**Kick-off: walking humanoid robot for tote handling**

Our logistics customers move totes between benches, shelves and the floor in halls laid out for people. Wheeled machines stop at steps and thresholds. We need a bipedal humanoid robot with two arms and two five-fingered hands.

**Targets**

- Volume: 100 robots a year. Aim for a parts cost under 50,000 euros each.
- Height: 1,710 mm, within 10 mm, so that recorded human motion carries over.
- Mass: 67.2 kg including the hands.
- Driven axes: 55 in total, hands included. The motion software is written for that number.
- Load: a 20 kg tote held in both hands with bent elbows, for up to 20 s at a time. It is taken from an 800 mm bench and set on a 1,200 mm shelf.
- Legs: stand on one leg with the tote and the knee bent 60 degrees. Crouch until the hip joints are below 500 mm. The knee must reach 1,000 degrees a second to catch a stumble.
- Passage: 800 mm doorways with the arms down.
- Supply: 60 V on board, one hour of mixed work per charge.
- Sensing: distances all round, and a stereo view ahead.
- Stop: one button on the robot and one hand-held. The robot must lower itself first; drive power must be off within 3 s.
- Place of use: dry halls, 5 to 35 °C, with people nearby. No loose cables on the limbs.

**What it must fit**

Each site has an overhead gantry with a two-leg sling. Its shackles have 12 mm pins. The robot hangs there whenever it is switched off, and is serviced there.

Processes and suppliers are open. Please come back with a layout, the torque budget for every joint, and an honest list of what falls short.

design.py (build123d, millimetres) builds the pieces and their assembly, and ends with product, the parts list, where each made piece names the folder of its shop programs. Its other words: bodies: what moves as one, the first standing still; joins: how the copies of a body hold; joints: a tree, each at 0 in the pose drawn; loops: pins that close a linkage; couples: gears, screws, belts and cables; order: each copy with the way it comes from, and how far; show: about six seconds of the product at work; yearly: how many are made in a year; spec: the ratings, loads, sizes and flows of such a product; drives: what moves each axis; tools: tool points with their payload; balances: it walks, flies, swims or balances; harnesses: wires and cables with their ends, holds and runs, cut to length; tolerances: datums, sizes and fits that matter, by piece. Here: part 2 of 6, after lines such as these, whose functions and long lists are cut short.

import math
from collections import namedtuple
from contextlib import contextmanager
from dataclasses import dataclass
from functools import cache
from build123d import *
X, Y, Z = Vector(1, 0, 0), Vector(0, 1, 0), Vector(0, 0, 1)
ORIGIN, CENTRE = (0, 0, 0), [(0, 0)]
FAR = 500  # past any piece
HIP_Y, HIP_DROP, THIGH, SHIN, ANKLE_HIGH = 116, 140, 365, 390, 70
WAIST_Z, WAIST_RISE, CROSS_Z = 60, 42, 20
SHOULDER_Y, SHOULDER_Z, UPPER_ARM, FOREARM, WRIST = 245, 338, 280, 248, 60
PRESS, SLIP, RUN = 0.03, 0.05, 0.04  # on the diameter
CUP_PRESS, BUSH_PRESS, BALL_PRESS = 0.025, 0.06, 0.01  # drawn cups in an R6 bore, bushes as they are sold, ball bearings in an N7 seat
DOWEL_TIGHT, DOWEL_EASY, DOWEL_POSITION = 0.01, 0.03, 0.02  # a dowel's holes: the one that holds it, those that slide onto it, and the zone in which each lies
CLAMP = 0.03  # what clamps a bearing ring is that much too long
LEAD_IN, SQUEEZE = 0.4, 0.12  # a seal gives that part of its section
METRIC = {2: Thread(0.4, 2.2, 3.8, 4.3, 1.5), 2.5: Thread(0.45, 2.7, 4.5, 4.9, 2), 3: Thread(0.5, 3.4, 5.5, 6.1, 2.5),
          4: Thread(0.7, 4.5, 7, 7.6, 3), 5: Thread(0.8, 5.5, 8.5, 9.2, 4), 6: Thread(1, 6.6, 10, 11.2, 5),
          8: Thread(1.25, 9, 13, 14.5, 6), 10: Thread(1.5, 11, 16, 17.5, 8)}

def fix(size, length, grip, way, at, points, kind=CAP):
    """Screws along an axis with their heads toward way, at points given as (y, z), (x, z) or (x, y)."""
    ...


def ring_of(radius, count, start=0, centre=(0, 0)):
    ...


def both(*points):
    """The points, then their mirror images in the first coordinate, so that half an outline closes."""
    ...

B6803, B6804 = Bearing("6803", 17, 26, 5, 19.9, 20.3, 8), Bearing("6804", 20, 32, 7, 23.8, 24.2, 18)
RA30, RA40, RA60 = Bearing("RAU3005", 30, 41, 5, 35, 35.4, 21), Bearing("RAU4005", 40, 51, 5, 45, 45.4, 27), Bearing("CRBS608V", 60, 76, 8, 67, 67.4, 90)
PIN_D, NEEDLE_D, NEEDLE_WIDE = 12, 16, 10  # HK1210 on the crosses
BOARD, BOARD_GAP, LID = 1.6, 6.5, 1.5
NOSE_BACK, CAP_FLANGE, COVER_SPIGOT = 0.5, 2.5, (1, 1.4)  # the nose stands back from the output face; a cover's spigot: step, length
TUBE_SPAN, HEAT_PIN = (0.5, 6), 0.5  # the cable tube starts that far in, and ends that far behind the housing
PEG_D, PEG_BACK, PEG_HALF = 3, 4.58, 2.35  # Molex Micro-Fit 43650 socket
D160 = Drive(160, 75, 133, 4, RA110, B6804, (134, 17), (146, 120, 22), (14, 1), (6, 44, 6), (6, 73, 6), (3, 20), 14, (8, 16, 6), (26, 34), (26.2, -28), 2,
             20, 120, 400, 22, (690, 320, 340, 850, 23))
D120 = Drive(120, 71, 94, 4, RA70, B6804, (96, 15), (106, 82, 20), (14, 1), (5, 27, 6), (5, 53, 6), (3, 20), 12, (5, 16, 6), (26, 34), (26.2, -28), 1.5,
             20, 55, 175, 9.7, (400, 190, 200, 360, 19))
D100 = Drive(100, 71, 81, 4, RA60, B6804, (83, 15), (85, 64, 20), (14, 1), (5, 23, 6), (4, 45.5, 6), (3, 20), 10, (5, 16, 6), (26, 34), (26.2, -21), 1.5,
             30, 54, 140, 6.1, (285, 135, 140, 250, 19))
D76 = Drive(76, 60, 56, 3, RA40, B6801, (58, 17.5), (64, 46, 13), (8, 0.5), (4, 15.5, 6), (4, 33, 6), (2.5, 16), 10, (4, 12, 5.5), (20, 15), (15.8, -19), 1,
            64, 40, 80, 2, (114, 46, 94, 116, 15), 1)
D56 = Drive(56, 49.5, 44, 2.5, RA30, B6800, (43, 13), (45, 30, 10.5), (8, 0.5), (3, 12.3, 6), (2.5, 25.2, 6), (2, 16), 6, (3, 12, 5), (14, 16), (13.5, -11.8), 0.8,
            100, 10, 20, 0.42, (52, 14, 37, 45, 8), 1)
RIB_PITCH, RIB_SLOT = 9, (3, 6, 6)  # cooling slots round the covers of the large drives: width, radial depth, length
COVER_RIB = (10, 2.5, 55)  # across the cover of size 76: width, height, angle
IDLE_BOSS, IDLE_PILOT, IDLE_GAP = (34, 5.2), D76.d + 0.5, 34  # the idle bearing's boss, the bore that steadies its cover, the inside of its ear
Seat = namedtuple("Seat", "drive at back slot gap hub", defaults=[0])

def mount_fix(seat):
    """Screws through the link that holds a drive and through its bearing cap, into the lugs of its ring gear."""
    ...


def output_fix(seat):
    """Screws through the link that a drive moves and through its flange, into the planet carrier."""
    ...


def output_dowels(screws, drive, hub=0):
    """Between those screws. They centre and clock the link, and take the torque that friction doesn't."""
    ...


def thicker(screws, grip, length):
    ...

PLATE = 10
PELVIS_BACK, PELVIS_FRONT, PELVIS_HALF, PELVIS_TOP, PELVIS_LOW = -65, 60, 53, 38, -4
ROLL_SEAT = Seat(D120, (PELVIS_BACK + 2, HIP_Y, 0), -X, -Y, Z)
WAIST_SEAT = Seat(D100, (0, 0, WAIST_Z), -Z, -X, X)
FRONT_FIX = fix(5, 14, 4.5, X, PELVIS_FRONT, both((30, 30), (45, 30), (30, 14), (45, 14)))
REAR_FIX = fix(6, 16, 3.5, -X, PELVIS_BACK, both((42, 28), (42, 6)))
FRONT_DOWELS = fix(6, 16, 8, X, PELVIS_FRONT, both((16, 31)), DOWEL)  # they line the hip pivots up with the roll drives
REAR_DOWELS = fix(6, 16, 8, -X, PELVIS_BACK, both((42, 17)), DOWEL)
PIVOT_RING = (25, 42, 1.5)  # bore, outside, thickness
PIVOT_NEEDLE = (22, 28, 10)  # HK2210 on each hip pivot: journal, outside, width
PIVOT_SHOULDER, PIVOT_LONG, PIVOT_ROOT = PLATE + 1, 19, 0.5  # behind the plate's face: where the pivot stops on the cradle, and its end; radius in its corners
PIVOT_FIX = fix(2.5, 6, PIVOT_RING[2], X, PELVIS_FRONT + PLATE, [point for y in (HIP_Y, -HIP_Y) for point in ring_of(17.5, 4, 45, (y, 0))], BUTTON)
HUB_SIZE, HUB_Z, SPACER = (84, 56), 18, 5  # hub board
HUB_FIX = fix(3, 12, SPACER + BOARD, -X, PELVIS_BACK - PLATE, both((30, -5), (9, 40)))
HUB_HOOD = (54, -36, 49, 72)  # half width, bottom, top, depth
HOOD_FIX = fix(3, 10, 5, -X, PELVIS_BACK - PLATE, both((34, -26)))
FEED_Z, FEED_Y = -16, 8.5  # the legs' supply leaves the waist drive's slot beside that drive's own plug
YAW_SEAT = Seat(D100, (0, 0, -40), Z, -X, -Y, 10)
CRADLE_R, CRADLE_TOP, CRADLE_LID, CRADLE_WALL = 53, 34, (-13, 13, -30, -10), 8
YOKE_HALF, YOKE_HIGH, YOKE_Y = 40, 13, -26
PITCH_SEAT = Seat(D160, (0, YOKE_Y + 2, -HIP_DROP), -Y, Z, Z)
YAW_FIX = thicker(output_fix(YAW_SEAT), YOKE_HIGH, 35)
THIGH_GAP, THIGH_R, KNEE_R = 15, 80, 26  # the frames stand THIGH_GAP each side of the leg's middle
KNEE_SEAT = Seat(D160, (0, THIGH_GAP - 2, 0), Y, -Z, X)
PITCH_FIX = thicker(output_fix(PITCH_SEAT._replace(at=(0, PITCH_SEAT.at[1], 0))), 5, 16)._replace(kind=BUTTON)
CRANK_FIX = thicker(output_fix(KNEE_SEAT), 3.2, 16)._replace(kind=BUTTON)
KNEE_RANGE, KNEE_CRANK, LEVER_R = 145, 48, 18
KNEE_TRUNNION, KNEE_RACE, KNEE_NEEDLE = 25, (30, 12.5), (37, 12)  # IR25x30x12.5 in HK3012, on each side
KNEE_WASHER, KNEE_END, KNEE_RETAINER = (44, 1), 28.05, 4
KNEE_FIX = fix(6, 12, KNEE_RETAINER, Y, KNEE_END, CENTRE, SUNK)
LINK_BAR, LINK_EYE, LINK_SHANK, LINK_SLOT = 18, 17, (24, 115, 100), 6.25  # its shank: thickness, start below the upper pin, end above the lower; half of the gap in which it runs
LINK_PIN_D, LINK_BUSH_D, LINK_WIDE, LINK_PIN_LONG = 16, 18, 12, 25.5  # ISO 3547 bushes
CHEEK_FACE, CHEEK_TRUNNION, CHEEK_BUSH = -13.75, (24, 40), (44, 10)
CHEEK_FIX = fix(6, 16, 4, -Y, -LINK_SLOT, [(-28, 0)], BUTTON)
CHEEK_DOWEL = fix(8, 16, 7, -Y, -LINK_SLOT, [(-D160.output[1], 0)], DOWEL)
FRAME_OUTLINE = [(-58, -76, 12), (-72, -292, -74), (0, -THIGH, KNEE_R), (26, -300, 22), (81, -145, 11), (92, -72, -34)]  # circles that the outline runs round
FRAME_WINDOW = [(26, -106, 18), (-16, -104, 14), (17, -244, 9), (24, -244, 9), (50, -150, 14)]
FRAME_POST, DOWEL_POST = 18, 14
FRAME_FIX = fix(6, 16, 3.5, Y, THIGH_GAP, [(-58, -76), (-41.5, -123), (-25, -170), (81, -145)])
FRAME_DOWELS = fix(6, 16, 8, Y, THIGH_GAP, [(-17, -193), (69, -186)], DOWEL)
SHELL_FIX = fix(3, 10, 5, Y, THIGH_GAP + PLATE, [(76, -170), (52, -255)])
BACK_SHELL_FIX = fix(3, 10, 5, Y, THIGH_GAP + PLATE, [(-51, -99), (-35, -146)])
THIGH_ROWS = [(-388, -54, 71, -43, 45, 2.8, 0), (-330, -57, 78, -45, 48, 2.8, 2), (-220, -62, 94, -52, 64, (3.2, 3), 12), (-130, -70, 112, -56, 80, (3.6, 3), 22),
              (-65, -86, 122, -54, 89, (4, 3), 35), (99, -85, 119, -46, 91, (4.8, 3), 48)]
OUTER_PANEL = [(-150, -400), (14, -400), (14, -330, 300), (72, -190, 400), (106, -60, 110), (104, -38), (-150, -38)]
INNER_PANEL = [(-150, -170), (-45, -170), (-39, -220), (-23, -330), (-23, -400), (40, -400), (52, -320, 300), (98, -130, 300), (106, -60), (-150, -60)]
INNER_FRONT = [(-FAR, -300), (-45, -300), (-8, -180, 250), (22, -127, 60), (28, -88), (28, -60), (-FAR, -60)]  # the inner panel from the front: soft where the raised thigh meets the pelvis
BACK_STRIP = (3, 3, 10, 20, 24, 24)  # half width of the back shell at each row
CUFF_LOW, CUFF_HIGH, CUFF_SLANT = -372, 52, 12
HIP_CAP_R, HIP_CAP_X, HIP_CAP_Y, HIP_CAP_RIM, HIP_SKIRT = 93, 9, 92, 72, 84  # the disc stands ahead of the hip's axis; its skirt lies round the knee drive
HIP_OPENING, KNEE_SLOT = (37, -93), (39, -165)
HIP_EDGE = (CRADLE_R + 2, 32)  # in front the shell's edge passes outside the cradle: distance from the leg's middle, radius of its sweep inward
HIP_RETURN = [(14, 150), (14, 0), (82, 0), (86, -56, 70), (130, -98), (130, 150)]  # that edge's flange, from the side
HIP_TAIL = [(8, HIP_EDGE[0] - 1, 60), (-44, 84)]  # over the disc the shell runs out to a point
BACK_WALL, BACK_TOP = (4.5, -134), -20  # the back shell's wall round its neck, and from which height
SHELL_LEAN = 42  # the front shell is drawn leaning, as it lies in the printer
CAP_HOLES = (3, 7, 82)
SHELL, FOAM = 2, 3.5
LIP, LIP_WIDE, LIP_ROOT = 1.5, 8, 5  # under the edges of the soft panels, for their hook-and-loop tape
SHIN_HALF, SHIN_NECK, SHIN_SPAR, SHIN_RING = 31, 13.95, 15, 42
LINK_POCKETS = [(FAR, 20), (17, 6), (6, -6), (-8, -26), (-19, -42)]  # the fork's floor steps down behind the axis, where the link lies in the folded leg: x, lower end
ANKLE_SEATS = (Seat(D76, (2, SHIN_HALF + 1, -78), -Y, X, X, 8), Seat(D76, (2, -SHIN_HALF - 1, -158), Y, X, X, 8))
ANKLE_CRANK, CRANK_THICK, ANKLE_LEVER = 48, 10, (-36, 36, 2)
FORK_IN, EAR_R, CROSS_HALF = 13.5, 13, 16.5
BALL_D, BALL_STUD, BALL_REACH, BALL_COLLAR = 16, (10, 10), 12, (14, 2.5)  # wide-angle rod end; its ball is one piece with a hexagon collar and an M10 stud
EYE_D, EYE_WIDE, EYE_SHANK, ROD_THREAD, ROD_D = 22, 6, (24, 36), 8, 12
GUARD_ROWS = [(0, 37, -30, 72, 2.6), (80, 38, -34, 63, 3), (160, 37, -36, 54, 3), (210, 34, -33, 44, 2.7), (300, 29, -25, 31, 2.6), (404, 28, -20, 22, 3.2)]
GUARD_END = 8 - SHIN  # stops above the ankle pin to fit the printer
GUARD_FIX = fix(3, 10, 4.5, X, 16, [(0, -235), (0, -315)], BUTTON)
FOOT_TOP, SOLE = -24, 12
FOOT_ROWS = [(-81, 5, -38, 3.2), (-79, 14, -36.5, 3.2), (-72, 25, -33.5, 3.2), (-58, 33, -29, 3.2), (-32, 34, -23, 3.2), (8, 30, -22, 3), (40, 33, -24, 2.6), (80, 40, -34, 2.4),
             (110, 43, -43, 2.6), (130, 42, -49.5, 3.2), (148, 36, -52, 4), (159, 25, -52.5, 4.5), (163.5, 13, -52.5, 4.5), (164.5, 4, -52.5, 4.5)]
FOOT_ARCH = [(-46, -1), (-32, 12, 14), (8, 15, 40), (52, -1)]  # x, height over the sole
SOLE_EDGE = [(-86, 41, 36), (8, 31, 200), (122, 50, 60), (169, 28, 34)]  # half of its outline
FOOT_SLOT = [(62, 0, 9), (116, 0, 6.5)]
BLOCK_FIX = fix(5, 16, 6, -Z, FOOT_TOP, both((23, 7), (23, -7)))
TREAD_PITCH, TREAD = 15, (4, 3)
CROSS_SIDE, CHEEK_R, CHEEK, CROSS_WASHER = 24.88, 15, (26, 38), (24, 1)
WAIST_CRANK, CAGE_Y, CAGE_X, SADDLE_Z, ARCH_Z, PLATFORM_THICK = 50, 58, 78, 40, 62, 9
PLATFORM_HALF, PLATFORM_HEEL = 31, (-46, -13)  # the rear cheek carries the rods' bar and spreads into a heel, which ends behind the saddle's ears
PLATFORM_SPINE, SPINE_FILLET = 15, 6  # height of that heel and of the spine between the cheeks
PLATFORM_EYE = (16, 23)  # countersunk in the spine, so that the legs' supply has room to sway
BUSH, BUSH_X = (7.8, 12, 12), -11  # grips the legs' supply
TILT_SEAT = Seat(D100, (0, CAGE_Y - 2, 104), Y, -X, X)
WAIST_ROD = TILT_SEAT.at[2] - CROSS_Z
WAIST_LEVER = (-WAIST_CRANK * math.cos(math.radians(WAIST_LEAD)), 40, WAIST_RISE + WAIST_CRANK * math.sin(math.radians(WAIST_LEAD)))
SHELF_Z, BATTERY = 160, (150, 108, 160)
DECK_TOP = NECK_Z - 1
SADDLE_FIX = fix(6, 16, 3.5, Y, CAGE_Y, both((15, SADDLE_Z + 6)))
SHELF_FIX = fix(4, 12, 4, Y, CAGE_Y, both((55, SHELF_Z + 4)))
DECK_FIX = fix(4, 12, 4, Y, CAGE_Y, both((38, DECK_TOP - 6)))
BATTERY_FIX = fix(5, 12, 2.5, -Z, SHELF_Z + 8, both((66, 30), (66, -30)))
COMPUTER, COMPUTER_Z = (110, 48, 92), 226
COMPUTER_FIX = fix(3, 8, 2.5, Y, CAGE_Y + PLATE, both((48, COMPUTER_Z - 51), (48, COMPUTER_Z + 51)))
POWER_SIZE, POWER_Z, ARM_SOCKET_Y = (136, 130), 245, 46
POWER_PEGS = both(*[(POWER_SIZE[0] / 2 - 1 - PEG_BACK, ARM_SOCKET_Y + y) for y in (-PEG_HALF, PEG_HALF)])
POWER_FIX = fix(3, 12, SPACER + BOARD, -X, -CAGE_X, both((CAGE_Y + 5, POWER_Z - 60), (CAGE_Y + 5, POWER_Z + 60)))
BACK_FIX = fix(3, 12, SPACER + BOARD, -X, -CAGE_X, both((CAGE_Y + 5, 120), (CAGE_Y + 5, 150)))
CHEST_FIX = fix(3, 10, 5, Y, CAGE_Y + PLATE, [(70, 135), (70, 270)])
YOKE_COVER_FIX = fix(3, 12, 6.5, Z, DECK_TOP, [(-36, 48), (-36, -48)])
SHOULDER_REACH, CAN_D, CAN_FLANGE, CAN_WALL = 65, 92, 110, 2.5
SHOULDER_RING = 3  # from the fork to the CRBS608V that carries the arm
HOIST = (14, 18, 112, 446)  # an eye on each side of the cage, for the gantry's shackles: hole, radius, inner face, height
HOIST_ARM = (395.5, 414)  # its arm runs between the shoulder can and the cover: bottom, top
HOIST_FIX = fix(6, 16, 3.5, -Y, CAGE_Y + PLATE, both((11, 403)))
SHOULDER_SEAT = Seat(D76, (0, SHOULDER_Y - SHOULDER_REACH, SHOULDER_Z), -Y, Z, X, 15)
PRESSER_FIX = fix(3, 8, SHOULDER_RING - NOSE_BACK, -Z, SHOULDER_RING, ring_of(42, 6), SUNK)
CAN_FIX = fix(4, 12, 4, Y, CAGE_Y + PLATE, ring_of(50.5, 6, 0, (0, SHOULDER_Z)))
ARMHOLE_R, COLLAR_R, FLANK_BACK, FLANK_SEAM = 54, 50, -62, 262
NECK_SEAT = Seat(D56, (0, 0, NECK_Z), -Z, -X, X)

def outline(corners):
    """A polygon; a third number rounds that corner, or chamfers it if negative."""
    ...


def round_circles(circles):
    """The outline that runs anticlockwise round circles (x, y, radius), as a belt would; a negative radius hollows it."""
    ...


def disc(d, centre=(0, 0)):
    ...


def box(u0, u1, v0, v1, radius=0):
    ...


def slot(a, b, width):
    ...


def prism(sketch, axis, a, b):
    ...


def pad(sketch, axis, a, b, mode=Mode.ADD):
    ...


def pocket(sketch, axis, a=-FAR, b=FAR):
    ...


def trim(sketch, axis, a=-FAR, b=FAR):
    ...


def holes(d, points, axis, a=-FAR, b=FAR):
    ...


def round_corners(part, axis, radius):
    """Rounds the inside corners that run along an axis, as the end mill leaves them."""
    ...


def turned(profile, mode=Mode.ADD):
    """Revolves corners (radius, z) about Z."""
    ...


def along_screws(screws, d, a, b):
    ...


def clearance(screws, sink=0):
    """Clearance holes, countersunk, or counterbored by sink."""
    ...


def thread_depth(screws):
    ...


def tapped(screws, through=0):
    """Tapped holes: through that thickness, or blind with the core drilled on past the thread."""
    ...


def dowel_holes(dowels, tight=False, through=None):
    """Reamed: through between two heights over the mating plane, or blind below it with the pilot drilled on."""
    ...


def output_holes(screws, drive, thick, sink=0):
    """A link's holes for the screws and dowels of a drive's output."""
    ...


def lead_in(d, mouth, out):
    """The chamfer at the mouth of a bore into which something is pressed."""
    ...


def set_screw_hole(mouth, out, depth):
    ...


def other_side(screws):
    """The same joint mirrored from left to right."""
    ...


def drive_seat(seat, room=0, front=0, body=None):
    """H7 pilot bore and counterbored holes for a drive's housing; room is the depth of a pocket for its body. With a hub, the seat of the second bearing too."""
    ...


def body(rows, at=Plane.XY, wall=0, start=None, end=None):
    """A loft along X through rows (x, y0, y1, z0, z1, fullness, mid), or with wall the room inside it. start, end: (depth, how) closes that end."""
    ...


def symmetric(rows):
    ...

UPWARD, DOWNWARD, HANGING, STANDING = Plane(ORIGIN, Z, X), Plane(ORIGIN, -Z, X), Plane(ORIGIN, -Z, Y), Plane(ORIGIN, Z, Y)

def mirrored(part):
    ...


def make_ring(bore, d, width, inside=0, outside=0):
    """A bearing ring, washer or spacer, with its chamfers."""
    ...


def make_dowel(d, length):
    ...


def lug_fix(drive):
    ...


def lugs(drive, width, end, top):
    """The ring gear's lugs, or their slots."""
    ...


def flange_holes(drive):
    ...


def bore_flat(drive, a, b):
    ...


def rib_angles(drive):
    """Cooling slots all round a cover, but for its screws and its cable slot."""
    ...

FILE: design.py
def cover_features(drive, r, top):
    """The cup, with its spigot for the end shield; top: the corners of its outer face, toward the axis."""
    inside, low, (step, long) = drive.stator[0] / 2 - 1, drive.board + BOARD, COVER_SPIGOT
    spigot = drive.d / 2 - step - SLIP / 2
    turned([(inside, low), (spigot, low, -0.3), (spigot, low + long), (r, low + long), *top, (0, drive.length - LID), (inside, drive.length - LID)])
    clearance(drive.lid, drive.length)
    pocket(box(drive.slot[0], drive.d, -drive.slot[1] / 2, drive.slot[1] / 2, 3.5), Z)


def make_drive_cover(drive):
    r, top, (width, high, angle) = drive.d / 2, drive.length, COVER_RIB
    with BuildPart() as cover:
        cover_features(drive, r, [(r, top + high * (drive == D76), -LEAD_IN), (0, top + high * (drive == D76))])
        if drive == D76:
            for side in (1, -1):
                pocket(Rot(0, 0, angle + 90) * box(-FAR, FAR, side * width / 2, side * FAR), Z, top, FAR)
        if drive == D56:
            holes(7.5, CENTRE, Z)  # for a cable that passes, or leaves by the back
        if rib_angles(drive):
            width, deep, long = RIB_SLOT
            cut = prism(slot((r - deep + width / 2, 0), (r + width, 0), width), Z, top - long, top)
            add([cut.rotate(Axis.Z, angle) for angle in rib_angles(drive)], mode=Mode.SUBTRACT)
    return cover.part


def make_idle_cover():
    """The cover of a drive in a fork. Its boss holds the idle bearing, and its rim bears in the barrel."""
    r, top, (boss, high), seat = (IDLE_PILOT - SLIP) / 2, D76.length, IDLE_BOSS, (B6803.d - BALL_PRESS) / 2
    floor = top + high - B6803.width
    with BuildPart() as cover:
        cover_features(D76, r, [(r, top, -LEAD_IN), (boss / 2, top), (boss / 2, top + high, -LEAD_IN), (seat, top + high, -LEAD_IN), (seat, floor), (seat - 1.5, floor),
                                (seat - 1.5, floor - 0.3), (0, floor - 0.3)])
    return cover.part


def make_cable_tube(drive):
    """Turns with the output, keeps the cable off the rotor and carries the output's magnet ring."""
    d, wall = drive.tube
    with BuildPart() as tube:
        with BuildSketch():
            Circle(d / 2)
            Circle(d / 2 - wall, mode=Mode.SUBTRACT)
        extrude(amount=drive.back + TUBE_SPAN[1] - TUBE_SPAN[0])
    return tube.part


def make_tube_bush(drive):
    """In the driver board, from its under side: the rear bearing of the cable tube, and a soft edge for the wires."""
    (d, wall), end = drive.tube, TUBE_SPAN[1] - BOARD_GAP
    r, bore = (d + 1 + 2 * PRESS) / 2, d / 2 - wall
    with BuildPart() as bush:
        turned([(d / 2 + RUN, end - 1.4, -0.3), (r + 0.5, end - 1.4), (r + 0.5, 0), (r, 0), (r, BOARD, -0.2), (bore, BOARD, -0.5), (bore, end + 0.2), (d / 2 + RUN, end + 0.2)])
    return bush.part


def make_stator(drive):
    """Potted winding; its three phase pins and the two of its thermistor are soldered into the driver."""
    d, bore, length = drive.stator
    with BuildPart() as stator:
        turned([(bore / 2, drive.motor, -1), (d / 2, drive.motor, -LEAD_IN), (d / 2, drive.motor + length), (bore / 2, drive.motor + length, -1)])
        for pin, points in ((drive.pin, drive.phase_pins), (HEAT_PIN, drive.heat_pins)):
            for point in points:
                pad(disc(pin, point), Z, drive.motor + length, drive.board + BOARD + 1)
    return stator.part


def make_rotor(drive):
    r, hub, start, end = drive.stator[1] / 2 - 0.5, drive.ball.bore / 2 + 1, drive.motor + 2.5, drive.motor + drive.stator[2] - 2.5
    rim, web = r - 1.5 - drive.d / 50, start + 2.5
    with BuildPart() as rotor:
        turned([(hub, drive.motor + 1, -0.3), (hub + 2.5, drive.motor + 1), (hub + 2.5, start), (r, start), (r, end), (rim, end), (rim, web), (hub + 2.5, web),
                (hub + 2.5, drive.back - drive.ball.width - 1.5), (hub, drive.back - drive.ball.width - 1.5)])
        bore_flat(drive, drive.motor + 1, drive.back - drive.ball.width - 1.5)
    return rotor.part


def gear_radii(drive):
    """Of the sun and of the ring gear's teeth."""
    return drive.ball.bore / 2 + 4, 0.44 * drive.gear[0]


def make_ring_gear(drive):
    """Light presses centre cap and housing on it. Its spigot clamps the output bearing, and its tapped lugs take the reaction straight to the link, warm or cold."""
    teeth, r, spigot, front = gear_radii(drive)[1], (drive.gear[0] + BALL_PRESS) / 2, (drive.roller.d + BALL_PRESS) / 2, drive.shoulder - CLAMP
    with BuildPart() as gear:
        add(lugs(drive, drive.lug - 0.1, drive.d / 2 - 0.7, drive.step + drive.lug_thick))
        turned([(0, drive.step), (r - 0.5, drive.step), (r - 0.5, drive.motor), (0, drive.motor)], Mode.SUBTRACT)
        turned([(spigot - 2, front), (spigot, front, -0.3), (spigot, drive.step), (r, drive.step), (r, drive.motor - 1, -LEAD_IN),
                (teeth, drive.motor - 1), (teeth, drive.shoulder + 3.7), (spigot - 2, drive.shoulder + 3.7)])
        tapped(lug_fix(drive), drive.lug_thick)
    return gear.part


def make_planet_carrier(drive):
    """Its hub lies in the output bearing and holds the front rotor bearing."""
    hub, seat, (sun, teeth) = drive.roller.bore / 2, drive.ball.d / 2, gear_radii(drive)
    with BuildPart() as carrier:
        turned([(seat, drive.flange), (hub, drive.flange), (hub, drive.shoulder), (hub + 2, drive.shoulder), (hub + 2, drive.shoulder + 4), (seat - 1, drive.shoulder + 4),
                (seat - 1, drive.flange + 1.5 + drive.ball.width), (seat, drive.flange + 1.5 + drive.ball.width)])
        for point in ring_of((sun + teeth) / 2, 3):
            pad(disc(teeth - sun - 0.4, point), Z, drive.shoulder + 4, drive.motor - 1)
        screws = output_fix(Seat(drive, ORIGIN, Z, X, X))
        holes(screws.size, screws.points, Z, drive.flange, drive.shoulder + 3)
        dowel_holes(output_dowels(screws, drive), through=(-drive.flange - drive.dowel[2], 0))
    return carrier.part


def make_sun_gear(drive):
    """Its hub reaches the front bearing's inner ring, so that it is shut in between that and the shaft's collar."""
    bore, r, ring, nose = drive.ball.bore / 2 + 1 + PRESS, gear_radii(drive)[0], drive.ball.inner / 2, drive.flange + 1.5 + drive.ball.width
    with BuildPart() as sun:
        turned([(bore, nose), (ring, nose), (ring + 1, nose + 1), (ring + 1, drive.shoulder + 4.5), (r, drive.shoulder + 4.5), (r, drive.motor - 1), (bore, drive.motor - 1, -0.3)])
        bore_flat(drive, drive.shoulder + 4.5, drive.motor - 1)
    return sun.part


def make_rotor_magnet(drive):
    bore, back = drive.ball.bore / 2, drive.back
    with BuildPart() as ring:
        turned([(bore, back + 1.3), (bore + 5, back + 1.3), (bore + 5, back + 4.3), (bore + 3, back + 4.3), (bore + 3, back + 2.7), (bore, back + 2.7)])
    return ring.part


def make_output_magnet(drive):
    bore, r = (drive.tube[0] + SLIP) / 2, drive.ball.bore / 2 + 1.5
    with BuildPart() as ring:
        turned([(bore, drive.back + 3.3), (r, drive.back + 3.3), (r, drive.back + 4.3), (bore, drive.back + 4.3)])
    return ring.part


def make_driver(drive):
    with BuildPart() as board:
        pad(disc(drive.stator[0] - 0.2), Z, 0, BOARD)
        holes(drive.tube[0] + 1, CENTRE, Z)
        holes(drive.pin + 0.2, drive.phase_pins, Z)
        holes(HEAT_PIN + 0.2, drive.heat_pins, Z)
        if drive.pegs:
            holes(PEG_D, drive.pegs, Z)
    return board.part


def make_waist_driver():
    """With one small socket, so that the legs' supply passes over it."""
    return make_driver(D100)


def make_knee_driver():
    """With a fuse for each ankle drive."""
    return make_driver(D160)


# Pelvis


def make_pelvis_block():
    """Its turret holds the waist drive so high that the hip pitch drive of a leg swung inward passes under it."""
    with BuildPart() as block:
        pad(box(PELVIS_BACK, PELVIS_FRONT, -PELVIS_HALF, PELVIS_HALF, 2), Z, PELVIS_LOW, PELVIS_TOP)
        pad(disc(2 * PELVIS_HALF - 1), Z, PELVIS_TOP, WAIST_Z - 2)
        drive_seat(WAIST_SEAT, room=D100.length)
        pocket(box(-44, 42, -FAR, FAR), Z, PELVIS_LOW, 24)
        pocket(box(-FAR, 0, -13, 13), Z, PELVIS_LOW, 4)  # cable way
        tapped(FRONT_FIX)
        tapped(REAR_FIX)
        dowel_holes(FRONT_DOWELS, tight=True)
        dowel_holes(REAR_DOWELS, tight=True)
    return block.part


def make_pelvis_front_plate():
    face, pivots, seat = PELVIS_FRONT + PLATE, both((HIP_Y, 0)), PIVOT_NEEDLE[1] - CUP_PRESS
    with BuildPart() as plate:
        pad(round_circles(both((42, -16, 12), (60, -4, -5), (HIP_Y, 0, 22), (60, 33, 10))), X, PELVIS_FRONT, face)
        holes(seat, pivots, X)
        for y, z in pivots:
            lead_in(seat, (face, y, z), X)
        clearance(FRONT_FIX, PLATE)
        dowel_holes(FRONT_DOWELS, through=(0, PLATE))
        tapped(PIVOT_FIX, PLATE)
    return plate.part


def make_pivot_ring():
    bore, d, thick = PIVOT_RING
    with BuildPart() as ring:
        pad(disc(d) - disc(bore), Z, 0, thick)
        holes(METRIC[PIVOT_FIX.size].hole, [(y - HIP_Y, z) for y, z in PIVOT_FIX.points[:4]], Z)
    return ring.part


def make_pelvis_rear_plate():
    with BuildPart() as plate:
        pad(round_circles(both((52, -56, -20), (HIP_Y, 0, D120.d / 2), (56, 69, -20))), X, PELVIS_BACK - PLATE, PELVIS_BACK)
        for side in (1, -1):
            drive_seat(ROLL_SEAT._replace(at=(ROLL_SEAT.at[0], side * HIP_Y, 0)))
        clearance(REAR_FIX, PLATE)
        dowel_holes(REAR_DOWELS, through=(0, PLATE))
        pocket(slot((-4, FEED_Z), (4, FEED_Z), 20), X)  # supply to the hub board
        pocket(box(-28, 28, 3, 32, 7), X)
        tapped(HUB_FIX, PLATE)
        tapped(HOOD_FIX, PLATE)
    return plate.part


def make_hub_board():
    with BuildPart() as board:
        with BuildSketch():
            RectangleRounded(*HUB_SIZE, 2)
        extrude(amount=BOARD)
        holes(3.2, [(u, z - HUB_Z) for u, z in HUB_FIX.points], Z)
    return board.part


def make_hub_hood():
    """Between the two roll drums, over the hub board."""
    (half, low, top, deep), face = HUB_HOOD, PELVIS_BACK - PLATE
    with BuildPart() as hood:
        pad(outline([(face, low), (face, top), (face - deep + 12, top, 16), (face - deep + 12, low, 16)]), Y, -half, half)
        pocket(outline([(face, low + 2), (face, top - 2), (face - deep + 14, top - 2, 14), (face - deep + 14, low + 2, 14)]), Y)
        for y, z in HOOD_FIX.points:
            pad(box(y - 6, y + 6, low, z + 6), X, face - HOOD_FIX.grip, face)
        clearance(HOOD_FIX, deep)
    return hood.part


# Hip


def make_hip_cradle():
    """A closed cup for the yaw drive, between the roll drive's flange and the front pivot. Its screws are driven from inside, before that drive goes in."""
    rear, floor, screws = ROLL_SEAT.at[0], YAW_SEAT.at[2] + 1, cradle_fix()
    seat, face, cup = rear + CRADLE_WALL, YAW_SEAT.at[2] + YAW_SEAT.hub, (0, 0, CRADLE_R)
    with BuildPart() as cradle:
        pad(round_circles([(rear + 2, -33, 2), cup, (rear + 2, 33, 2)]), Z, floor, CRADLE_TOP)
        pad(round_circles([(0, 0, CRADLE_R), (PELVIS_FRONT - 5, -10, 4), (PELVIS_FRONT - 5, 10, 4)]), Z, floor, 12)
        drive_seat(YAW_SEAT, room=D100.length)
        pocket(box(seat, 0, -32.5, 32.5, 6.5), Z, face + D100.shoulder, FAR)  # room for the screws' heads
        pocket(box(seat, seat + 10.6, -24, 24, 5.2) + box(seat + 5, 0, -18, 18), Z, face, FAR)  # and for the lowest two, between the yaw drive's screws
        for side in (1, -1):
            pocket(box(seat, seat + 13, -9, 9, 3.5), Y, side * 21, side * FAR)  # the recess for the outer screws
            pocket(box(*CRADLE_LID, 3.5), Y, side * (CRADLE_R - 1), side * FAR)  # the face of a small lid
        output_holes(screws, D120, CRADLE_WALL)
        holes(PIN_D - PRESS, CENTRE, X, 0, FAR)
        lead_in(PIN_D - PRESS, X * (PELVIS_FRONT + PLATE - PIVOT_SHOULDER), X)
        pocket(box(-6.2, 6.2, -6.2, FAR, 6.1), X, rear, seat)  # cable way
    return cradle.part


def cradle_fix():
    return thicker(output_fix(ROLL_SEAT._replace(at=(ROLL_SEAT.at[0], 0, 0))), CRADLE_WALL, 20)


def make_hip_pivot(root=PIVOT_ROOT):
    """Pressed into the cradle up to its journal, on which the needles run."""
    journal = PIVOT_NEEDLE[0] / 2
    with BuildPart() as pin:
        turned([(3.5, -PIVOT_LONG), (PIN_D / 2, -PIVOT_LONG, -0.6), (PIN_D / 2, -PIVOT_SHOULDER, root), (journal, -PIVOT_SHOULDER, -0.6), (journal, 0, -0.3),
                (8.5, 0, root), (8.5, 2, -LEAD_IN), (3.5, 2, -LEAD_IN)])
    return pin.part


def make_yoke():
    """One piece: its head lies on the yaw drive's hub, and its ring holds the pitch drive."""
    top = YAW_SEAT.at[2]
    with BuildPart() as yoke:
        pad(round_circles([(0, -HIP_DROP, THIGH_R), (YOKE_HALF - 5, top - 5, 5), (5 - YOKE_HALF, top - 5, 5)]), Y, YOKE_Y - PLATE, YOKE_Y)
        pad(slot((0, 0), (0, -FAR), RA60.inner) & box(-FAR, FAR, YOKE_Y - 2, FAR), Z, top - YOKE_HIGH, top)
        drive_seat(PITCH_SEAT)
        output_holes(YAW_FIX, D100, YOKE_HIGH)
        pocket(slot((0, 0), (0, YOKE_Y + 7), 12.5), Z, top - YOKE_HIGH, top)  # cable way
        holes(12.5, [(0, top - 12)], Y, -FAR, YOKE_Y + 7)
    return yoke.part


# Thigh


def knee_boss(side):
    """The seat of one of the knee's two needle bearings, at the end of a frame."""
    d, wide = KNEE_NEEDLE
    pad(disc(2 * KNEE_R - 2, (0, -THIGH)), Y, side * THIGH_GAP, side * (THIGH_GAP + wide))
    holes(d - CUP_PRESS, [(0, -THIGH)], Y)
    lead_in(d - CUP_PRESS, (0, side * (THIGH_GAP + wide), -THIGH), side * Y)


@cache
def make_left_inner_thigh_frame():
    """On the pitch drive's flange; its posts carry the outer frame, and the cheek of the knee's crank runs in its middle."""
    with BuildPart() as frame:
        pad(round_circles([(0, 0, 58), *FRAME_OUTLINE]), Y, PITCH_SEAT.at[1], -THIGH_GAP)
        for screws, d in ((FRAME_FIX, FRAME_POST), (FRAME_DOWELS, DOWEL_POST)):
            add(along_screws(screws, d, -2 * THIGH_GAP, 0))
        pocket(round_circles(FRAME_WINDOW), Y)
        holes(CHEEK_BUSH[0], CENTRE, Y)
        lead_in(CHEEK_BUSH[0], (0, -THIGH_GAP, 0), Y)
        knee_boss(-1)
        output_holes(PITCH_FIX, D160, PLATE, PLATE)
        tapped(FRAME_FIX)
        dowel_holes(FRAME_DOWELS, tight=True)
    return frame.part


def make_right_inner_thigh_frame():
    return mirrored(make_left_inner_thigh_frame())


@cache
def make_left_outer_thigh_frame():
    with BuildPart() as frame:
        pad(round_circles([(0, 0, THIGH_R), *FRAME_OUTLINE]), Y, THIGH_GAP, THIGH_GAP + PLATE)
        pocket(round_circles(FRAME_WINDOW), Y)
        drive_seat(KNEE_SEAT)
        knee_boss(1)
        clearance(FRAME_FIX, PLATE)
        dowel_holes(FRAME_DOWELS, through=(0, PLATE))
        tapped(SHELL_FIX, PLATE)
        tapped(BACK_SHELL_FIX, PLATE)
    return frame.part


def make_right_outer_thigh_frame():
    return mirrored(make_left_outer_thigh_frame())


def make_knee_crank():
    """A disc on the knee drive's flange, with a bridge for the cheek where the link never passes."""
    with BuildPart() as crank:
        pad(round_circles([(0, 0, 53), (KNEE_CRANK, 0, LEVER_R)]), Y, LINK_SLOT, KNEE_SEAT.at[1])
        pad(box(-51.5, -20, -11, 11, 5), Y, -LINK_SLOT, LINK_SLOT)
        holes(CHEEK_TRUNNION[0], CENTRE, Y)
        holes(LINK_PIN_D - PRESS, [(KNEE_CRANK, 0)], Y)
        lead_in(LINK_PIN_D - PRESS, (KNEE_CRANK, LINK_SLOT, 0), -Y)
        output_holes(CRANK_FIX, D160, 2 * THIGH_GAP, 4)
        tapped(CHEEK_FIX, KNEE_SEAT.at[1] + LINK_SLOT)
    return crank.part


def make_crank_cheek():
    """Slides onto the other end of the link's pin with a blind bore; the cable passes through its trunnion."""
    bore, d = CHEEK_TRUNNION
    with BuildPart() as cheek:
        pad(round_circles([(0, 0, 30), (KNEE_CRANK, 0, LEVER_R), (0, 0, 30), (-42, 0, 12)]), Y, CHEEK_FACE, -LINK_SLOT)
        pad(disc(d - 2 * RUN), Y, PITCH_SEAT.at[1] + 0.5, CHEEK_FACE)
        holes(bore, CENTRE, Y)
        holes(LINK_PIN_D + DOWEL_EASY, [(KNEE_CRANK, 0)], Y, KNEE_SEAT.at[1] - LINK_PIN_LONG, 0)
        lead_in(LINK_PIN_D + DOWEL_EASY, (KNEE_CRANK, -LINK_SLOT, 0), Y)
        clearance(CHEEK_FIX, 4)
        dowel_holes(CHEEK_DOWEL, tight=True, through=(0, PLATE))
    return cheek.part


def make_knee_link():
    """Straight, and thicker in the middle against buckling."""
    half, (thick, top, bottom) = LINK_BAR / 2, LINK_SHANK
    necks = [(half + 40, -44, -40), (half + 40, 44 - THIGH, -40)]
    with BuildPart() as link:
        pad(round_circles([(0, 0, LINK_EYE), *[(-x, z, r) for x, z, r in necks], (0, -THIGH, LINK_EYE), *necks[::-1]]), Y, -LINK_WIDE / 2, LINK_WIDE / 2)
        pad(box(-half, half, bottom - THIGH, -top), Y, -thick / 2, thick / 2)
        for z in (0, -THIGH):
            holes(LINK_BUSH_D, [(0, z)], Y)
            lead_in(LINK_BUSH_D, (0, LINK_WIDE / 2, z), Y)
    return link.part


def make_link_pin():
    return make_dowel(LINK_PIN_D, LINK_PIN_LONG)


def make_knee_retainer():
    """On the end of each of the shin's trunnions: it clamps the inner race, and ties the frames together over its thrust washer."""
    with BuildPart() as retainer:
        turned([(0, 0), (KNEE_WASHER[0] / 2, 0), (KNEE_WASHER[0] / 2, KNEE_RETAINER, -2), (0, KNEE_RETAINER)])
        clearance(KNEE_FIX._replace(plane=Plane.XY))
    return retainer.part


def cuff_line(rise):
    """Everything below the slanted line that runs rise above the cuff's lower edge."""
    slope = math.tan(math.radians(CUFF_SLANT))
    return outline([(-150, -FAR), (150, -FAR), *[(x, CUFF_LOW + rise + slope * x) for x in (150, -150)]])


@cache
def thigh_body(wall=0):
    return body(THIGH_ROWS, STANDING, wall, end=(THIGH_ROWS[-1][0], "barrel"))


@cache
def thigh_skin(wall=SHELL):
    """Open at the hip for yoke and cradle, and behind the knee for the folded shin."""
    (hip_y, hip_z), (knee_y, knee_z), (edge, sweep) = HIP_OPENING, KNEE_SLOT, HIP_EDGE
    with BuildPart() as skin:
        add(thigh_body())
        add(thigh_body(wall), mode=Mode.SUBTRACT)
        pocket(box(-FAR, edge, hip_z, FAR, sweep), X, 0, FAR)
        pocket(box(-FAR, hip_y, hip_z, FAR, 24), X, -FAR, 0)
        pocket(box(-knee_y, knee_y, -FAR, knee_z, 16), X, -FAR, 0)
        holes(2 * HIP_CAP_R, [(HIP_CAP_X, 0)], Y, 0, FAR)
    return skin.part

def thigh_side(side):
    """The room of the outer (1) or the inner (-1) panel."""
    seam = [(row[6] + half * side, row[0]) for row, half in zip(THIGH_ROWS, BACK_STRIP)]
    half = outline([(seam[0][0], -FAR), *seam, (side * FAR, seam[-1][1]), (side * FAR, -FAR)])
    with BuildPart() as room:
        pad(outline(OUTER_PANEL if side > 0 else INNER_PANEL), Y, -150, 150)
        trim(half, X)
        if side < 0:
            pad(outline(INNER_FRONT), X, 30, 150)
    return room.part


@cache
def thigh_lips(side):
    room = thigh_side(side)
    strip = Pos(LIP_ROOT, -side * LIP_ROOT) * room - Pos(-LIP_WIDE, side * LIP_WIDE) * room
    with BuildPart() as lips:
        add(thigh_body(SHELL / 2))
        add(strip & prism(box(-140, 140, -290, -125), Y, -140, 140), mode=Mode.INTERSECT)
        add(thigh_body(FOAM + LIP), mode=Mode.SUBTRACT)
        add(room - thigh_body(FOAM), mode=Mode.SUBTRACT)
    return lips.part


def thigh_shell(screws, region, reach):
    with BuildPart() as shell:
        for x, z in screws.points:
            pad(slot((-x, z), (reach, z), 14), Y, THIGH_GAP + PLATE, THIGH_GAP + PLATE + screws.grip)
        add(thigh_body(SHELL / 2), mode=Mode.INTERSECT)
        clearance(screws)
        add(thigh_skin() - thigh_side(1) - thigh_side(-1))
        add([thigh_lips(1), thigh_lips(-1)])
        trim(region, Y)
        pocket(cuff_line(CUFF_HIGH), Y)
    return shell.part


@cache
def make_left_thigh_front_shell():
    """One band from the cuff up over the disc. Its edge turns in to the skirt of the hip cap."""
    (edge, sweep), low = HIP_EDGE, HIP_OPENING[1]
    with BuildPart() as shell:
        pad(box(-FAR, edge + SHELL, low - SHELL, FAR, sweep + SHELL) - box(-FAR - 1, edge, low, FAR + 1, sweep), X, 0, FAR)
        trim(outline(HIP_RETURN) - disc(2 * HIP_SKIRT + 2), Y, 30, FAR)
        add(thigh_body(SHELL / 2), mode=Mode.INTERSECT)
        add(thigh_shell(SHELL_FIX, box(1, FAR, -FAR, FAR) + box(-FAR, 1, 0, FAR), 150))
        pocket(outline([(60, -FAR), (60, edge - 1), *HIP_TAIL, (-FAR, FAR), (-FAR, -FAR)]), Z, 0, FAR)
        add(shell.part.rotate(Axis.Y, SHELL_LEAN), mode=Mode.REPLACE)
    return shell.part


def make_right_thigh_front_shell():
    return mirrored(make_left_thigh_front_shell())


@cache
def make_left_thigh_back_shell():
    wall, low = BACK_WALL
    with BuildPart() as shell:
        add(thigh_skin(wall) - thigh_side(1) - thigh_side(-1))
        trim(box(-FAR, FAR, low, BACK_TOP), X, -FAR, 0)
        add(thigh_shell(BACK_SHELL_FIX, box(-FAR, 1, KNEE_SLOT[1] - 4, BACK_TOP), -150))
    return shell.part


def make_right_thigh_back_shell():
    return mirrored(make_left_thigh_back_shell())


def thigh_panel(side):
    with BuildPart() as panel:
        add(thigh_skin(FOAM))
        add(thigh_side(side), mode=Mode.INTERSECT)
        pocket(cuff_line(CUFF_HIGH), Y)
    return panel.part


@cache
def make_left_outer_thigh_panel():
    return thigh_panel(1)


def make_right_outer_thigh_panel():
    return mirrored(make_left_outer_thigh_panel())


@cache
def make_left_inner_thigh_panel():
    return thigh_panel(-1)


def make_right_inner_thigh_panel():
    return mirrored(make_left_inner_thigh_panel())


@cache
def make_left_knee_cuff():
    with BuildPart() as cuff:
        add(thigh_skin())
        trim(cuff_line(CUFF_HIGH), Y)
        pocket(cuff_line(0), Y)
    return cuff.part


def make_right_knee_cuff():
    return mirrored(make_left_knee_cuff())


def make_hip_cap():
    """The round, perforated face of the thigh, on the knee drive's cover."""
    seat, (d, pitch, field), middle = KNEE_SEAT.at[1] + D160.length, CAP_HOLES, (HIP_CAP_X, 0)
    grid = [(pitch * (i + j % 2 / 2), pitch * j * math.sin(math.radians(60))) for i in range(-13, 14) for j in range(-14, 15)]
    with BuildPart() as cap:
        pad(disc(2 * HIP_CAP_R, middle), Z, HIP_CAP_RIM, HIP_CAP_Y)
        fillet(cap.edges().group_by(Axis.Z)[-1], 6)
        pad(disc(2 * HIP_SKIRT - 0.6), Z, HIP_OPENING[0] + 1, HIP_CAP_RIM)
        holes(2 * HIP_SKIRT - 4.6, CENTRE, Z, 0, HIP_CAP_Y - 3.5)
        holes(2 * HIP_CAP_R - 8, [middle], Z, HIP_CAP_RIM + 2, HIP_CAP_Y - SHELL)
        pad(disc(124) - disc(104), Z, seat, HIP_CAP_Y - SHELL)
        pocket(box(-15, 15, -FAR, FAR) & disc(2 * HIP_CAP_R - 4, middle), Z, 0, seat - 2)  # cable way, for either leg
        holes(d, [(u + HIP_CAP_X, v) for u, v in grid if math.hypot(u, v) < field], Z, HIP_CAP_Y - SHELL - 0.01, FAR)
    return cap.part


# Shin


def knee_lever():
    """The link's pin in the shin: square to the link in the middle of the knee's range."""
    return ring_of(KNEE_CRANK, 1, KNEE_RANGE / 2)[0]


@cache
def make_left_shin():
    """Its head is a fork round the knee's link, with a trunnion on each side."""
    (x, _, upper), (_, _, lower) = (seat.at for seat in ANKLE_SEATS)
    fork, front = FORK_IN + NEEDLE_WIDE, GUARD_FIX.plane.origin.X
    with BuildPart() as shin:
        pad(round_circles([(x, upper, 34), (*knee_lever(), LEVER_R), (0, 0, 23)]), Y, -SHIN_NECK, SHIN_NECK)
        pad(outline([(front, lower), (-26, lower), (-EAR_R, 44 - SHIN), (EAR_R, 44 - SHIN), (front, 66 - SHIN)]), Y, -SHIN_SPAR, SHIN_SPAR)
        pad(slot((0, 44 - SHIN), (0, -SHIN), 2 * EAR_R), Y, -fork, fork)
        pad(slot((x, upper), (x, lower), 2 * SHIN_RING), Y, -SHIN_HALF, SHIN_HALF)
        round_corners(shin.part, Y, 6.5)
        pocket(box(-FORK_IN, FORK_IN, -FAR, 38 - SHIN, 7), X)
        pocket(round_circles([(-6, -218, 10), (-3, -320, 6.5)]), Y)
        for seat in ANKLE_SEATS:
            drive_seat(seat, room=D76.length)
            pocket(box(x, FAR, seat.at[2] - 8, seat.at[2] + 8), Y, seat.back.Y * 14, seat.back.Y * FAR)  # cable way
        for side in (1, -1):
            pad(disc(KNEE_RACE[0]), Y, side * SHIN_NECK, side * (KNEE_END - KNEE_RACE[1]))
            pad(disc(KNEE_TRUNNION + PRESS), Y, side * SHIN_NECK, side * KNEE_END)
        for floor, end in LINK_POCKETS:
            pocket(box(-LINK_SLOT, LINK_SLOT, end, FAR, 6.1), X, -FAR, floor)
        holes(LINK_PIN_D - PRESS, [knee_lever()], Y)
        lead_in(LINK_PIN_D - PRESS, (knee_lever()[0], SHIN_NECK, knee_lever()[1]), Y)
        set_screw_hole((FAR, (LINK_SLOT + SHIN_NECK) / 2, knee_lever()[1]), X, FAR - knee_lever()[0])
        holes(NEEDLE_D - CUP_PRESS, [(0, -SHIN)], Y)
        for side in (1, -1):
            lead_in(NEEDLE_D - CUP_PRESS, (0, side * fork, -SHIN), side * Y)
        tapped(KNEE_FIX)
        tapped(other_side(KNEE_FIX))
        tapped(GUARD_FIX)
    return shin.part


def make_right_shin():
    return mirrored(make_left_shin())


def make_shin_guard():
    rows = symmetric(GUARD_ROWS)
    (x, _, upper), (_, _, lower) = (seat.at for seat in ANKLE_SEATS)
    with BuildPart() as guard:
        add(body(rows, DOWNWARD))
        add(body(rows, DOWNWARD, 2) - along_screws(GUARD_FIX, 11, 0, 40), mode=Mode.SUBTRACT)
        pocket(slot((x, upper), (x, lower), 2 * SHIN_RING + 2), Y)
        pocket(outline([(-FAR, lower - SHIN_RING - 1), (x, lower - SHIN_RING - 1), (x, -44), (76, -1), (76, 9), (-FAR, 9)]), Y)
        pocket(outline(both((SHIN_SPAR + 0.5, 0), (SHIN_SPAR + 0.5, 60 - SHIN), (FORK_IN + NEEDLE_WIDE + 0.5, 60 - SHIN), (FORK_IN + NEEDLE_WIDE + 0.5, -FAR))), X, -FAR, -1)
        trim(outline([(-60, 0), (-60, -280), (-11, 40 - SHIN, 60), (-11, GUARD_END, 10), (11, GUARD_END, 10), (11, 26 - SHIN, 20), (100, 140 - SHIN), (100, 0)]), Y)
        clearance(GUARD_FIX, 40)
    return guard.part


def crank(seat, throw, thick):
    """On the flange at the origin, reaching along -X; its ball sits on the +Y side."""
    with BuildPart() as lever:
        pad(round_circles([(0, 0, seat.drive.roller.bore / 2 + 2), (-throw, 0, 9.5)]), Y, 0, thick)
        output_holes(output_fix(Seat(seat.drive, ORIGIN, -Y, X, X)), seat.drive, thick, thick)
        holes(BALL_STUD[0], [(-throw, 0)], Y)
        if seat.drive == D76:
            holes(3.4, [(-26, 0), (-34, 0)], Y)
    return lever.part


def make_ankle_crank():
    return crank(ANKLE_SEATS[0], ANKLE_CRANK, CRANK_THICK)


def ankle_balls(k):
    """Ends of the long (0) or the short (1) rod in the shin, with the foot level."""
    x, y, z = ANKLE_SEATS[k].at
    side = math.copysign(1, y)
    return Vector(x - ANKLE_CRANK, y + side * (CRANK_THICK + BALL_REACH), z), Vector(ANKLE_LEVER[0], side * ANKLE_LEVER[1], ANKLE_LEVER[2] - SHIN)


def rod_length(k):
    top, bottom = ankle_balls(k)
    return round((top - bottom).length)


def push_rod(centres):
    """Tapped at both ends for its rod ends."""
    length = centres - 2 * EYE_SHANK[0]
    with BuildPart() as rod:
        turned([(0, 0), (ROD_D / 2, 0, -LEAD_IN), (ROD_D / 2, length, -LEAD_IN), (0, length)])
        for way, at in ((-Z, 0), (Z, length)):
            tapped(rod_fix(way, at))
    return rod.part


def rod_fix(way=Z, at=0):
    return fix(ROD_THREAD, EYE_SHANK[1] - EYE_SHANK[0], 0, way, at, CENTRE)


def make_long_ankle_rod():
    return push_rod(rod_length(0))


def make_short_ankle_rod():
    return push_rod(rod_length(1))


# Foot


def cross_blank():
    end = CROSS_HALF + NEEDLE_WIDE
    with BuildPart() as blank:
        turned([(0, -end), (PIN_D / 2, -end, -0.6), (PIN_D / 2, -CROSS_HALF), (15.5, -CROSS_HALF, -4), (15.5, CROSS_HALF, -4), (PIN_D / 2, CROSS_HALF), (PIN_D / 2, end, -0.6), (0, end)])
    return blank.part


def make_ankle_cross(bore=PIN_D - PRESS):
    """Its journals (along Z here) are the roll axis, its cross hole takes the pitch pin."""
    with BuildPart() as cross:
        add(cross_blank())
        trim(box(-FAR, FAR, 0.2 - FORK_IN, FORK_IN - 0.2), Z)
        holes(bore, CENTRE, Y)
    return cross.part


def ankle_block(way, reach=30):
    inner, outer = way * (CROSS_HALF + 0.2), way * reach
    pad(outline([(-12.5, FOOT_TOP), (12.5, FOOT_TOP), (12.5, 12.5, 12.5), (-12.5, 12.5, 12.5)]), X, inner, outer)
    holes(NEEDLE_D - CUP_PRESS, CENTRE, X, inner, inner + way * (NEEDLE_WIDE + 0.5))
    lead_in(NEEDLE_D - CUP_PRESS, (inner, 0, 0), -way * X)
    tapped(BLOCK_FIX)


def make_toe_block():
    with BuildPart() as block:
        ankle_block(1)
    return block.part


def heel_fix(side):
    x, y, z = ANKLE_LEVER
    return fix(*BALL_STUD, 0, Y * side, side * (y - BALL_REACH), [(x, z)])


def make_heel_block():
    """The rear roll bearing, and the bar on which both rods pull."""
    x, y, z = ANKLE_LEVER
    with BuildPart() as block:
        pad(outline([(x + 8, z - 8), (x + 8, z + 8, 8), (x - 8, z + 8, 8), (x - 8, z - 8, 3)]), Y, BALL_REACH - y, y - BALL_REACH)
        pad(box(-12.5, 12.5, FOOT_TOP, z + 8), X, x, x + 8)
        ankle_block(-1, -x - 8)
        tapped(heel_fix(1))
        tapped(heel_fix(-1))
    return block.part


def make_foot():
    """Waisted, with a raised arch, and a flat lip at the toe."""
    low = SOLE - ANKLE_HIGH
    rows = [(x, -half, half, 2 * (low - 1) - top, top, fullness, low - 1) for x, half, top, fullness in FOOT_ROWS]
    with BuildPart() as foot:
        add(body(rows))
        trim(box(-FAR, FAR, low, FOOT_TOP), Y)
        pocket(round_circles(FOOT_SLOT), Z)
        pocket(outline([(x, low + high, *radius) for x, high, *radius in FOOT_ARCH]), Y)
        pocket(box(-58, 42, -17, 17, 12), Z, low, low + 22)
        for side in (1, -1):
            pocket(slot((64, side * 21), (88, side * 21), 14), Z, low, low + 12)
        clearance(BLOCK_FIX, 12)
    return foot.part


def sole_outline():
    return outline([*[(x, -y, r) for x, y, r in SOLE_EDGE], *SOLE_EDGE[::-1]])


def make_sole():
    width, deep = TREAD
    with BuildPart() as sole:
        extrude(Plane.XY.offset(SOLE) * sole_outline(), -SOLE, taper=5)
        grooves = [outline([(x - width / 2 - 0.5, -1), (x + width / 2 + 0.5, -1), (x + width / 2 - 0.5, deep), (x - width / 2 + 0.5, deep)]) for x in range(-72, 160, TREAD_PITCH)]
        add([prism(groove, Y, -60, 60) for groove in grooves], mode=Mode.SUBTRACT)
    return sole.part


# Waist


def waist_ball_fix(side):
    x, y, z = WAIST_LEVER
    return fix(*BALL_STUD, 0, Y * side, side * (y - BALL_REACH), [(x, z)])


def platform_fix():
    return output_fix(WAIST_SEAT._replace(at=ORIGIN))


def make_waist_platform():
    """On the yaw drive: a fork for the roll axis, and a bar behind it for the two rods."""
    (x, y, z), pins = WAIST_LEVER, output_dowels(platform_fix(), D100)
    cheek = outline([(-CHEEK_R, 0), (CHEEK_R, 0), (CHEEK_R, WAIST_RISE + CHEEK_R, CHEEK_R), (-CHEEK_R, WAIST_RISE + CHEEK_R, CHEEK_R)])
    base = outline([(PLATFORM_HEEL[0], -PLATFORM_HALF, 6), (CHEEK[1], -PLATFORM_HALF, 10), (CHEEK[1], PLATFORM_HALF, 10), (PLATFORM_HEEL[0], PLATFORM_HALF, 6)])
    with BuildPart() as platform:
        pad(base, Z, 0, PLATFORM_THICK)
        pad(cheek, X, -CHEEK[0], CHEEK[1])
        round_corners(platform.part, X, 9)
        pad(round_circles(both((0, WAIST_RISE, CHEEK_R), (2 - PLATFORM_HALF, PLATFORM_SPINE + 2, 2), (2 - PLATFORM_HALF, 4, 2))), X, *PLATFORM_HEEL)
        trim(base, Z)
        pocket(box(-CHEEK[0], CHEEK[0], PLATFORM_SPINE, FAR, SPINE_FILLET), Y)
        pad(round_circles(both((0, WAIST_RISE, CHEEK_R), (y - BALL_REACH - 3, z - 7, 3), (y - BALL_REACH - 3, z + 6, 3))), X, x - 8, -CHEEK[1])
        round_corners(platform.part, X, 5.5)
        for side in (1, -1):
            tapped(waist_ball_fix(side))
        holes(PIN_D - PRESS, [(0, WAIST_RISE)], X)
        for way in (X, -X):
            lead_in(PIN_D - PRESS, (CHEEK[1] if way == X else x - 8, 0, WAIST_RISE), way)
            set_screw_hole(Z * (WAIST_RISE + CHEEK_R) + way * sum(CHEEK) / 2, Z, CHEEK_R)
        narrow, wide = (d / 2 for d in PLATFORM_EYE)
        turned([(0, 0), (narrow, 0), (narrow, PLATFORM_SPINE - wide + narrow), (wide, PLATFORM_SPINE), (0, PLATFORM_SPINE)], Mode.SUBTRACT)
        clearance(platform_fix(), PLATFORM_SPINE + SPINE_FILLET)
        dowel_holes(pins._replace(plane=Plane(ORIGIN, X, -Z), grip=pins.length - pins.grip))  # blind, so that the spine stays whole
    return platform.part


def make_waist_cross():
    """A ring, so that the legs' supply passes through the middle of both axes."""
    with BuildPart() as cross:
        pad(box(-CROSS_SIDE, CROSS_SIDE, -CROSS_SIDE, CROSS_SIDE, 14), Z, -12, 12)
        holes(26, CENTRE, Z)
        for way in (X, -X, Y, -Y):
            extrude(Plane(way * CROSS_SIDE, z_dir=-way) * disc(NEEDLE_D - CUP_PRESS), NEEDLE_WIDE, mode=Mode.SUBTRACT)  # blind, so that no pin reaches the cable
            lead_in(NEEDLE_D - CUP_PRESS, way * CROSS_SIDE, way)
    return cross.part


def make_waist_saddle():
    """An arch over the cross, with a wing to each side of the cage."""
    with BuildPart() as saddle:
        pad(round_circles(both((0, CROSS_Z, CHEEK_R), (19, SADDLE_Z, 2), (19, ARCH_Z + 10, 2))), Y, -CAGE_Y, CAGE_Y)
        for side in (1, -1):
            pocket(outline([(-22, SADDLE_Z + 11), (-8, ARCH_Z + 16), (-FAR, ARCH_Z + 16), (-FAR, SADDLE_Z + 11)]), Y, side * (CHEEK[0] - 4), side * FAR)  # for the rod ends
        pocket(box(-CHEEK[0], CHEEK[0], -FAR, ARCH_Z, 7), X)
        for side in (1, -1):
            for z0, z1 in ((-FAR, SADDLE_Z), (SADDLE_Z + 12, FAR)):
                pocket(box(side * CHEEK[1], side * FAR, z0, z1, 7), X)
        holes(PIN_D - PRESS, [(0, CROSS_Z)], Y)
        for way in (Y, -Y):
            lead_in(PIN_D - PRESS, Z * CROSS_Z + way * CHEEK[1], way)
            set_screw_hole(Z * CROSS_Z + X * FAR + way * sum(CHEEK) / 2, X, FAR)
        holes(BUSH[1], [(BUSH_X, 0)], Z)
        tapped(SADDLE_FIX)
        tapped(other_side(SADDLE_FIX))
    return saddle.part


def make_waist_crank():
    return crank(TILT_SEAT, WAIST_CRANK, PLATE)


def make_waist_rod():
    return push_rod(WAIST_ROD)


# Torso frame


def make_cage_side():
    """The same front and back, so that it serves on either side."""
    with BuildPart() as side:
        pad(outline(both((32, SADDLE_Z - 2, 10), (CAGE_X, 88, 16), (CAGE_X, 330, 30), (46, DECK_TOP + 3, 12))), Y, CAGE_Y, CAGE_Y + PLATE)
        pad(box(-26, 26, DECK_TOP - 5, HOIST_ARM[1], 4), Y, CAGE_Y, CAGE_Y + PLATE)  # the hoist eye's seat
        round_corners(side.part, Y, 10)
        pocket(outline(both((38, 162, 10), (38, 188, 6), (60, 188, 12), (60, 270, 12), (38, 270, 6), (38, 288, 10))), Y)
        for x in (-59, 59):
            pocket(slot((x, 100), (x, 146), 12), Y)
            pocket(slot((x, 296), (x, 322), 12), Y)
        holes(D76.d, [(0, SHOULDER_Z)], Y)
        drive_seat(TILT_SEAT)
        for screws in (SADDLE_FIX, SHELF_FIX, DECK_FIX, HOIST_FIX):
            clearance(screws, PLATE)
        for screws in (CAN_FIX, COMPUTER_FIX, CHEST_FIX._replace(points=both(*CHEST_FIX.points))):
            tapped(screws, PLATE)
        for way in (X, -X):
            tapped(fix(3, 12, POWER_FIX.grip, way, way.X * CAGE_X, [(CAGE_Y + 5, z) for _, z in POWER_FIX.points[:2] + BACK_FIX.points[:2]]))
    return side.part


def make_hoist_eye():
    """Reaches out over the shoulder can and up through the cover, clear of the turning chin. Its screws come from inside the cage."""
    (hole, r, inner, z), (low, top), face = HOIST, HOIST_ARM, CAGE_Y + PLATE
    with BuildPart() as eye:
        pad(outline([(face, low), (inner + PLATE, low), (inner + PLATE, z + r + 2), (inner, z + r + 2), (inner, top, 6), (face, top)]), X, -2 * r, 2 * r)
        trim(slot((0, 0), (0, z), 2 * r), Y)
        holes(hole, [(0, z)], Y)
        tapped(HOIST_FIX)
    return eye.part


def make_battery_shelf():
    with BuildPart() as shelf:
        pad(box(-74, 74, -CAGE_Y, CAGE_Y, 4), Z, SHELF_Z, SHELF_Z + 8)
        pocket(box(-46, 46, -44, 44, 14), Z)
        clearance(BATTERY_FIX, 8)
        tapped(SHELF_FIX)
        tapped(other_side(SHELF_FIX))
    return shelf.part


def make_neck_deck():
    with BuildPart() as deck:
        pad(box(-46, 46, -CAGE_Y, CAGE_Y, 4), Z, DECK_TOP - 12, DECK_TOP)
        drive_seat(NECK_SEAT, room=10)
        for y in (-42, 42):
            pocket(slot((-16, y), (18, y), 19), Z)
        tapped(DECK_FIX)
        tapped(other_side(DECK_FIX))
        tapped(YOKE_COVER_FIX, 12)
    return deck.part


def make_shoulder_can():
    """Carries the arm on a large crossed roller bearing in its mouth, and the shoulder pitch drive behind that; along Z from the fork."""
    end, bore, seat, relief = SHOULDER_SEAT.at[1] - CAGE_Y - PLATE, CAN_D / 2 - CAN_WALL, RA60.d / 2, RA60.d / 2 - 1
    floor, wall = SHOULDER_RING + RA60.width - CLAMP, SHOULDER_SEAT.hub + D76.shoulder
    with BuildPart() as can:
        turned([(seat, SHOULDER_RING, -LEAD_IN), (CAN_D / 2, SHOULDER_RING), (CAN_D / 2, end - CAN_FIX.grip), (CAN_FLANGE / 2, end - CAN_FIX.grip), (CAN_FLANGE / 2, end, -LEAD_IN),
                (bore, end, -LEAD_IN), (bore, wall), (D76.nose / 2, wall, -LEAD_IN), (D76.nose / 2, SHOULDER_SEAT.hub + 1), (relief, SHOULDER_SEAT.hub + 1), (relief, floor), (seat, floor)])
        clearance(mount_fix(Seat(D76, ORIGIN, Z, X, X, SHOULDER_SEAT.hub)), D76.shoulder - 3)
        tapped(PRESSER_FIX)
        holes(METRIC[CAN_FIX.size].hole, [(z - SHOULDER_Z, x) for x, z in CAN_FIX.points], Z)
    return can.part


def make_shoulder_presser():
    with BuildPart() as presser:
        turned([(RA60.outer / 2 + 1, NOSE_BACK), (CAN_D / 2, NOSE_BACK, -LEAD_IN), (CAN_D / 2, SHOULDER_RING), (RA60.outer / 2 + 1, SHOULDER_RING)])
        clearance(PRESSER_FIX)
    return presser.part


def make_shoulder_hub():
    """Between the pitch drive's flange and the fork, which clamps the bearing's inner ring against its collar over a spacer."""
    journal, collar = (RA60.bore - BALL_PRESS) / 2, SHOULDER_RING + RA60.width - CLAMP
    with BuildPart() as hub:
        turned([(10, 0, -1), (journal, 0, -LEAD_IN), (journal, collar), (RA60.inner / 2, collar), (RA60.inner / 2, collar + 3), (D76.roller.bore / 2, collar + 3),
                (D76.roller.bore / 2, SHOULDER_SEAT.hub), (10, SHOULDER_SEAT.hub)])
        flange_holes(D76)
    return hub.part


def make_shoulder_spacer():
    return make_ring(RA60.bore + SLIP, RA60.inner, SHOULDER_RING)


def make_shoulder_cowl():
    """Closes the armhole round the can."""
    bore, r = CAN_D / 2 + 0.1, ARMHOLE_R - 3
    with BuildPart() as cowl:
        turned([(bore, 1), (r, 1, 4), (r, 18), (r - 2, 18), (r - 2, 12), (bore, 12)])
    return cowl.part


def make_battery():
    long, wide, high = BATTERY
    with BuildPart() as battery:
        pad(box(-long / 2, long / 2, -wide / 2, wide / 2, 6), Z, SHELF_Z + 8, SHELF_Z + 8 + high)
        tapped(BATTERY_FIX, thread_depth(BATTERY_FIX))
    return battery.part


def make_computer():
    """A finned case on a base plate."""
    (long, deep, high), face = COMPUTER, CAGE_Y + PLATE
    with BuildPart() as case:
        pad(box(-long / 2, long / 2, COMPUTER_Z - high / 2 - 10, COMPUTER_Z + high / 2 + 10, 4), Y, face, face + COMPUTER_FIX.grip)
        pad(box(-long / 2, long / 2, COMPUTER_Z - high / 2, COMPUTER_Z + high / 2), Y, face, face + deep)
        add([prism(box(x - 2.5, x + 2.5, 0, FAR), Y, face + deep - 10, FAR) for x in range(-45, 46, 10)], mode=Mode.SUBTRACT)
        clearance(COMPUTER_FIX)
    return case.part


def make_power_board():
    with BuildPart() as board:
        with BuildSketch():
            RectangleRounded(*POWER_SIZE, 3)
        extrude(amount=BOARD)
        holes(3.2, [(u, z - POWER_Z) for u, z in POWER_FIX.points], Z)
        holes(PEG_D, POWER_PEGS, Z)
    return board.part
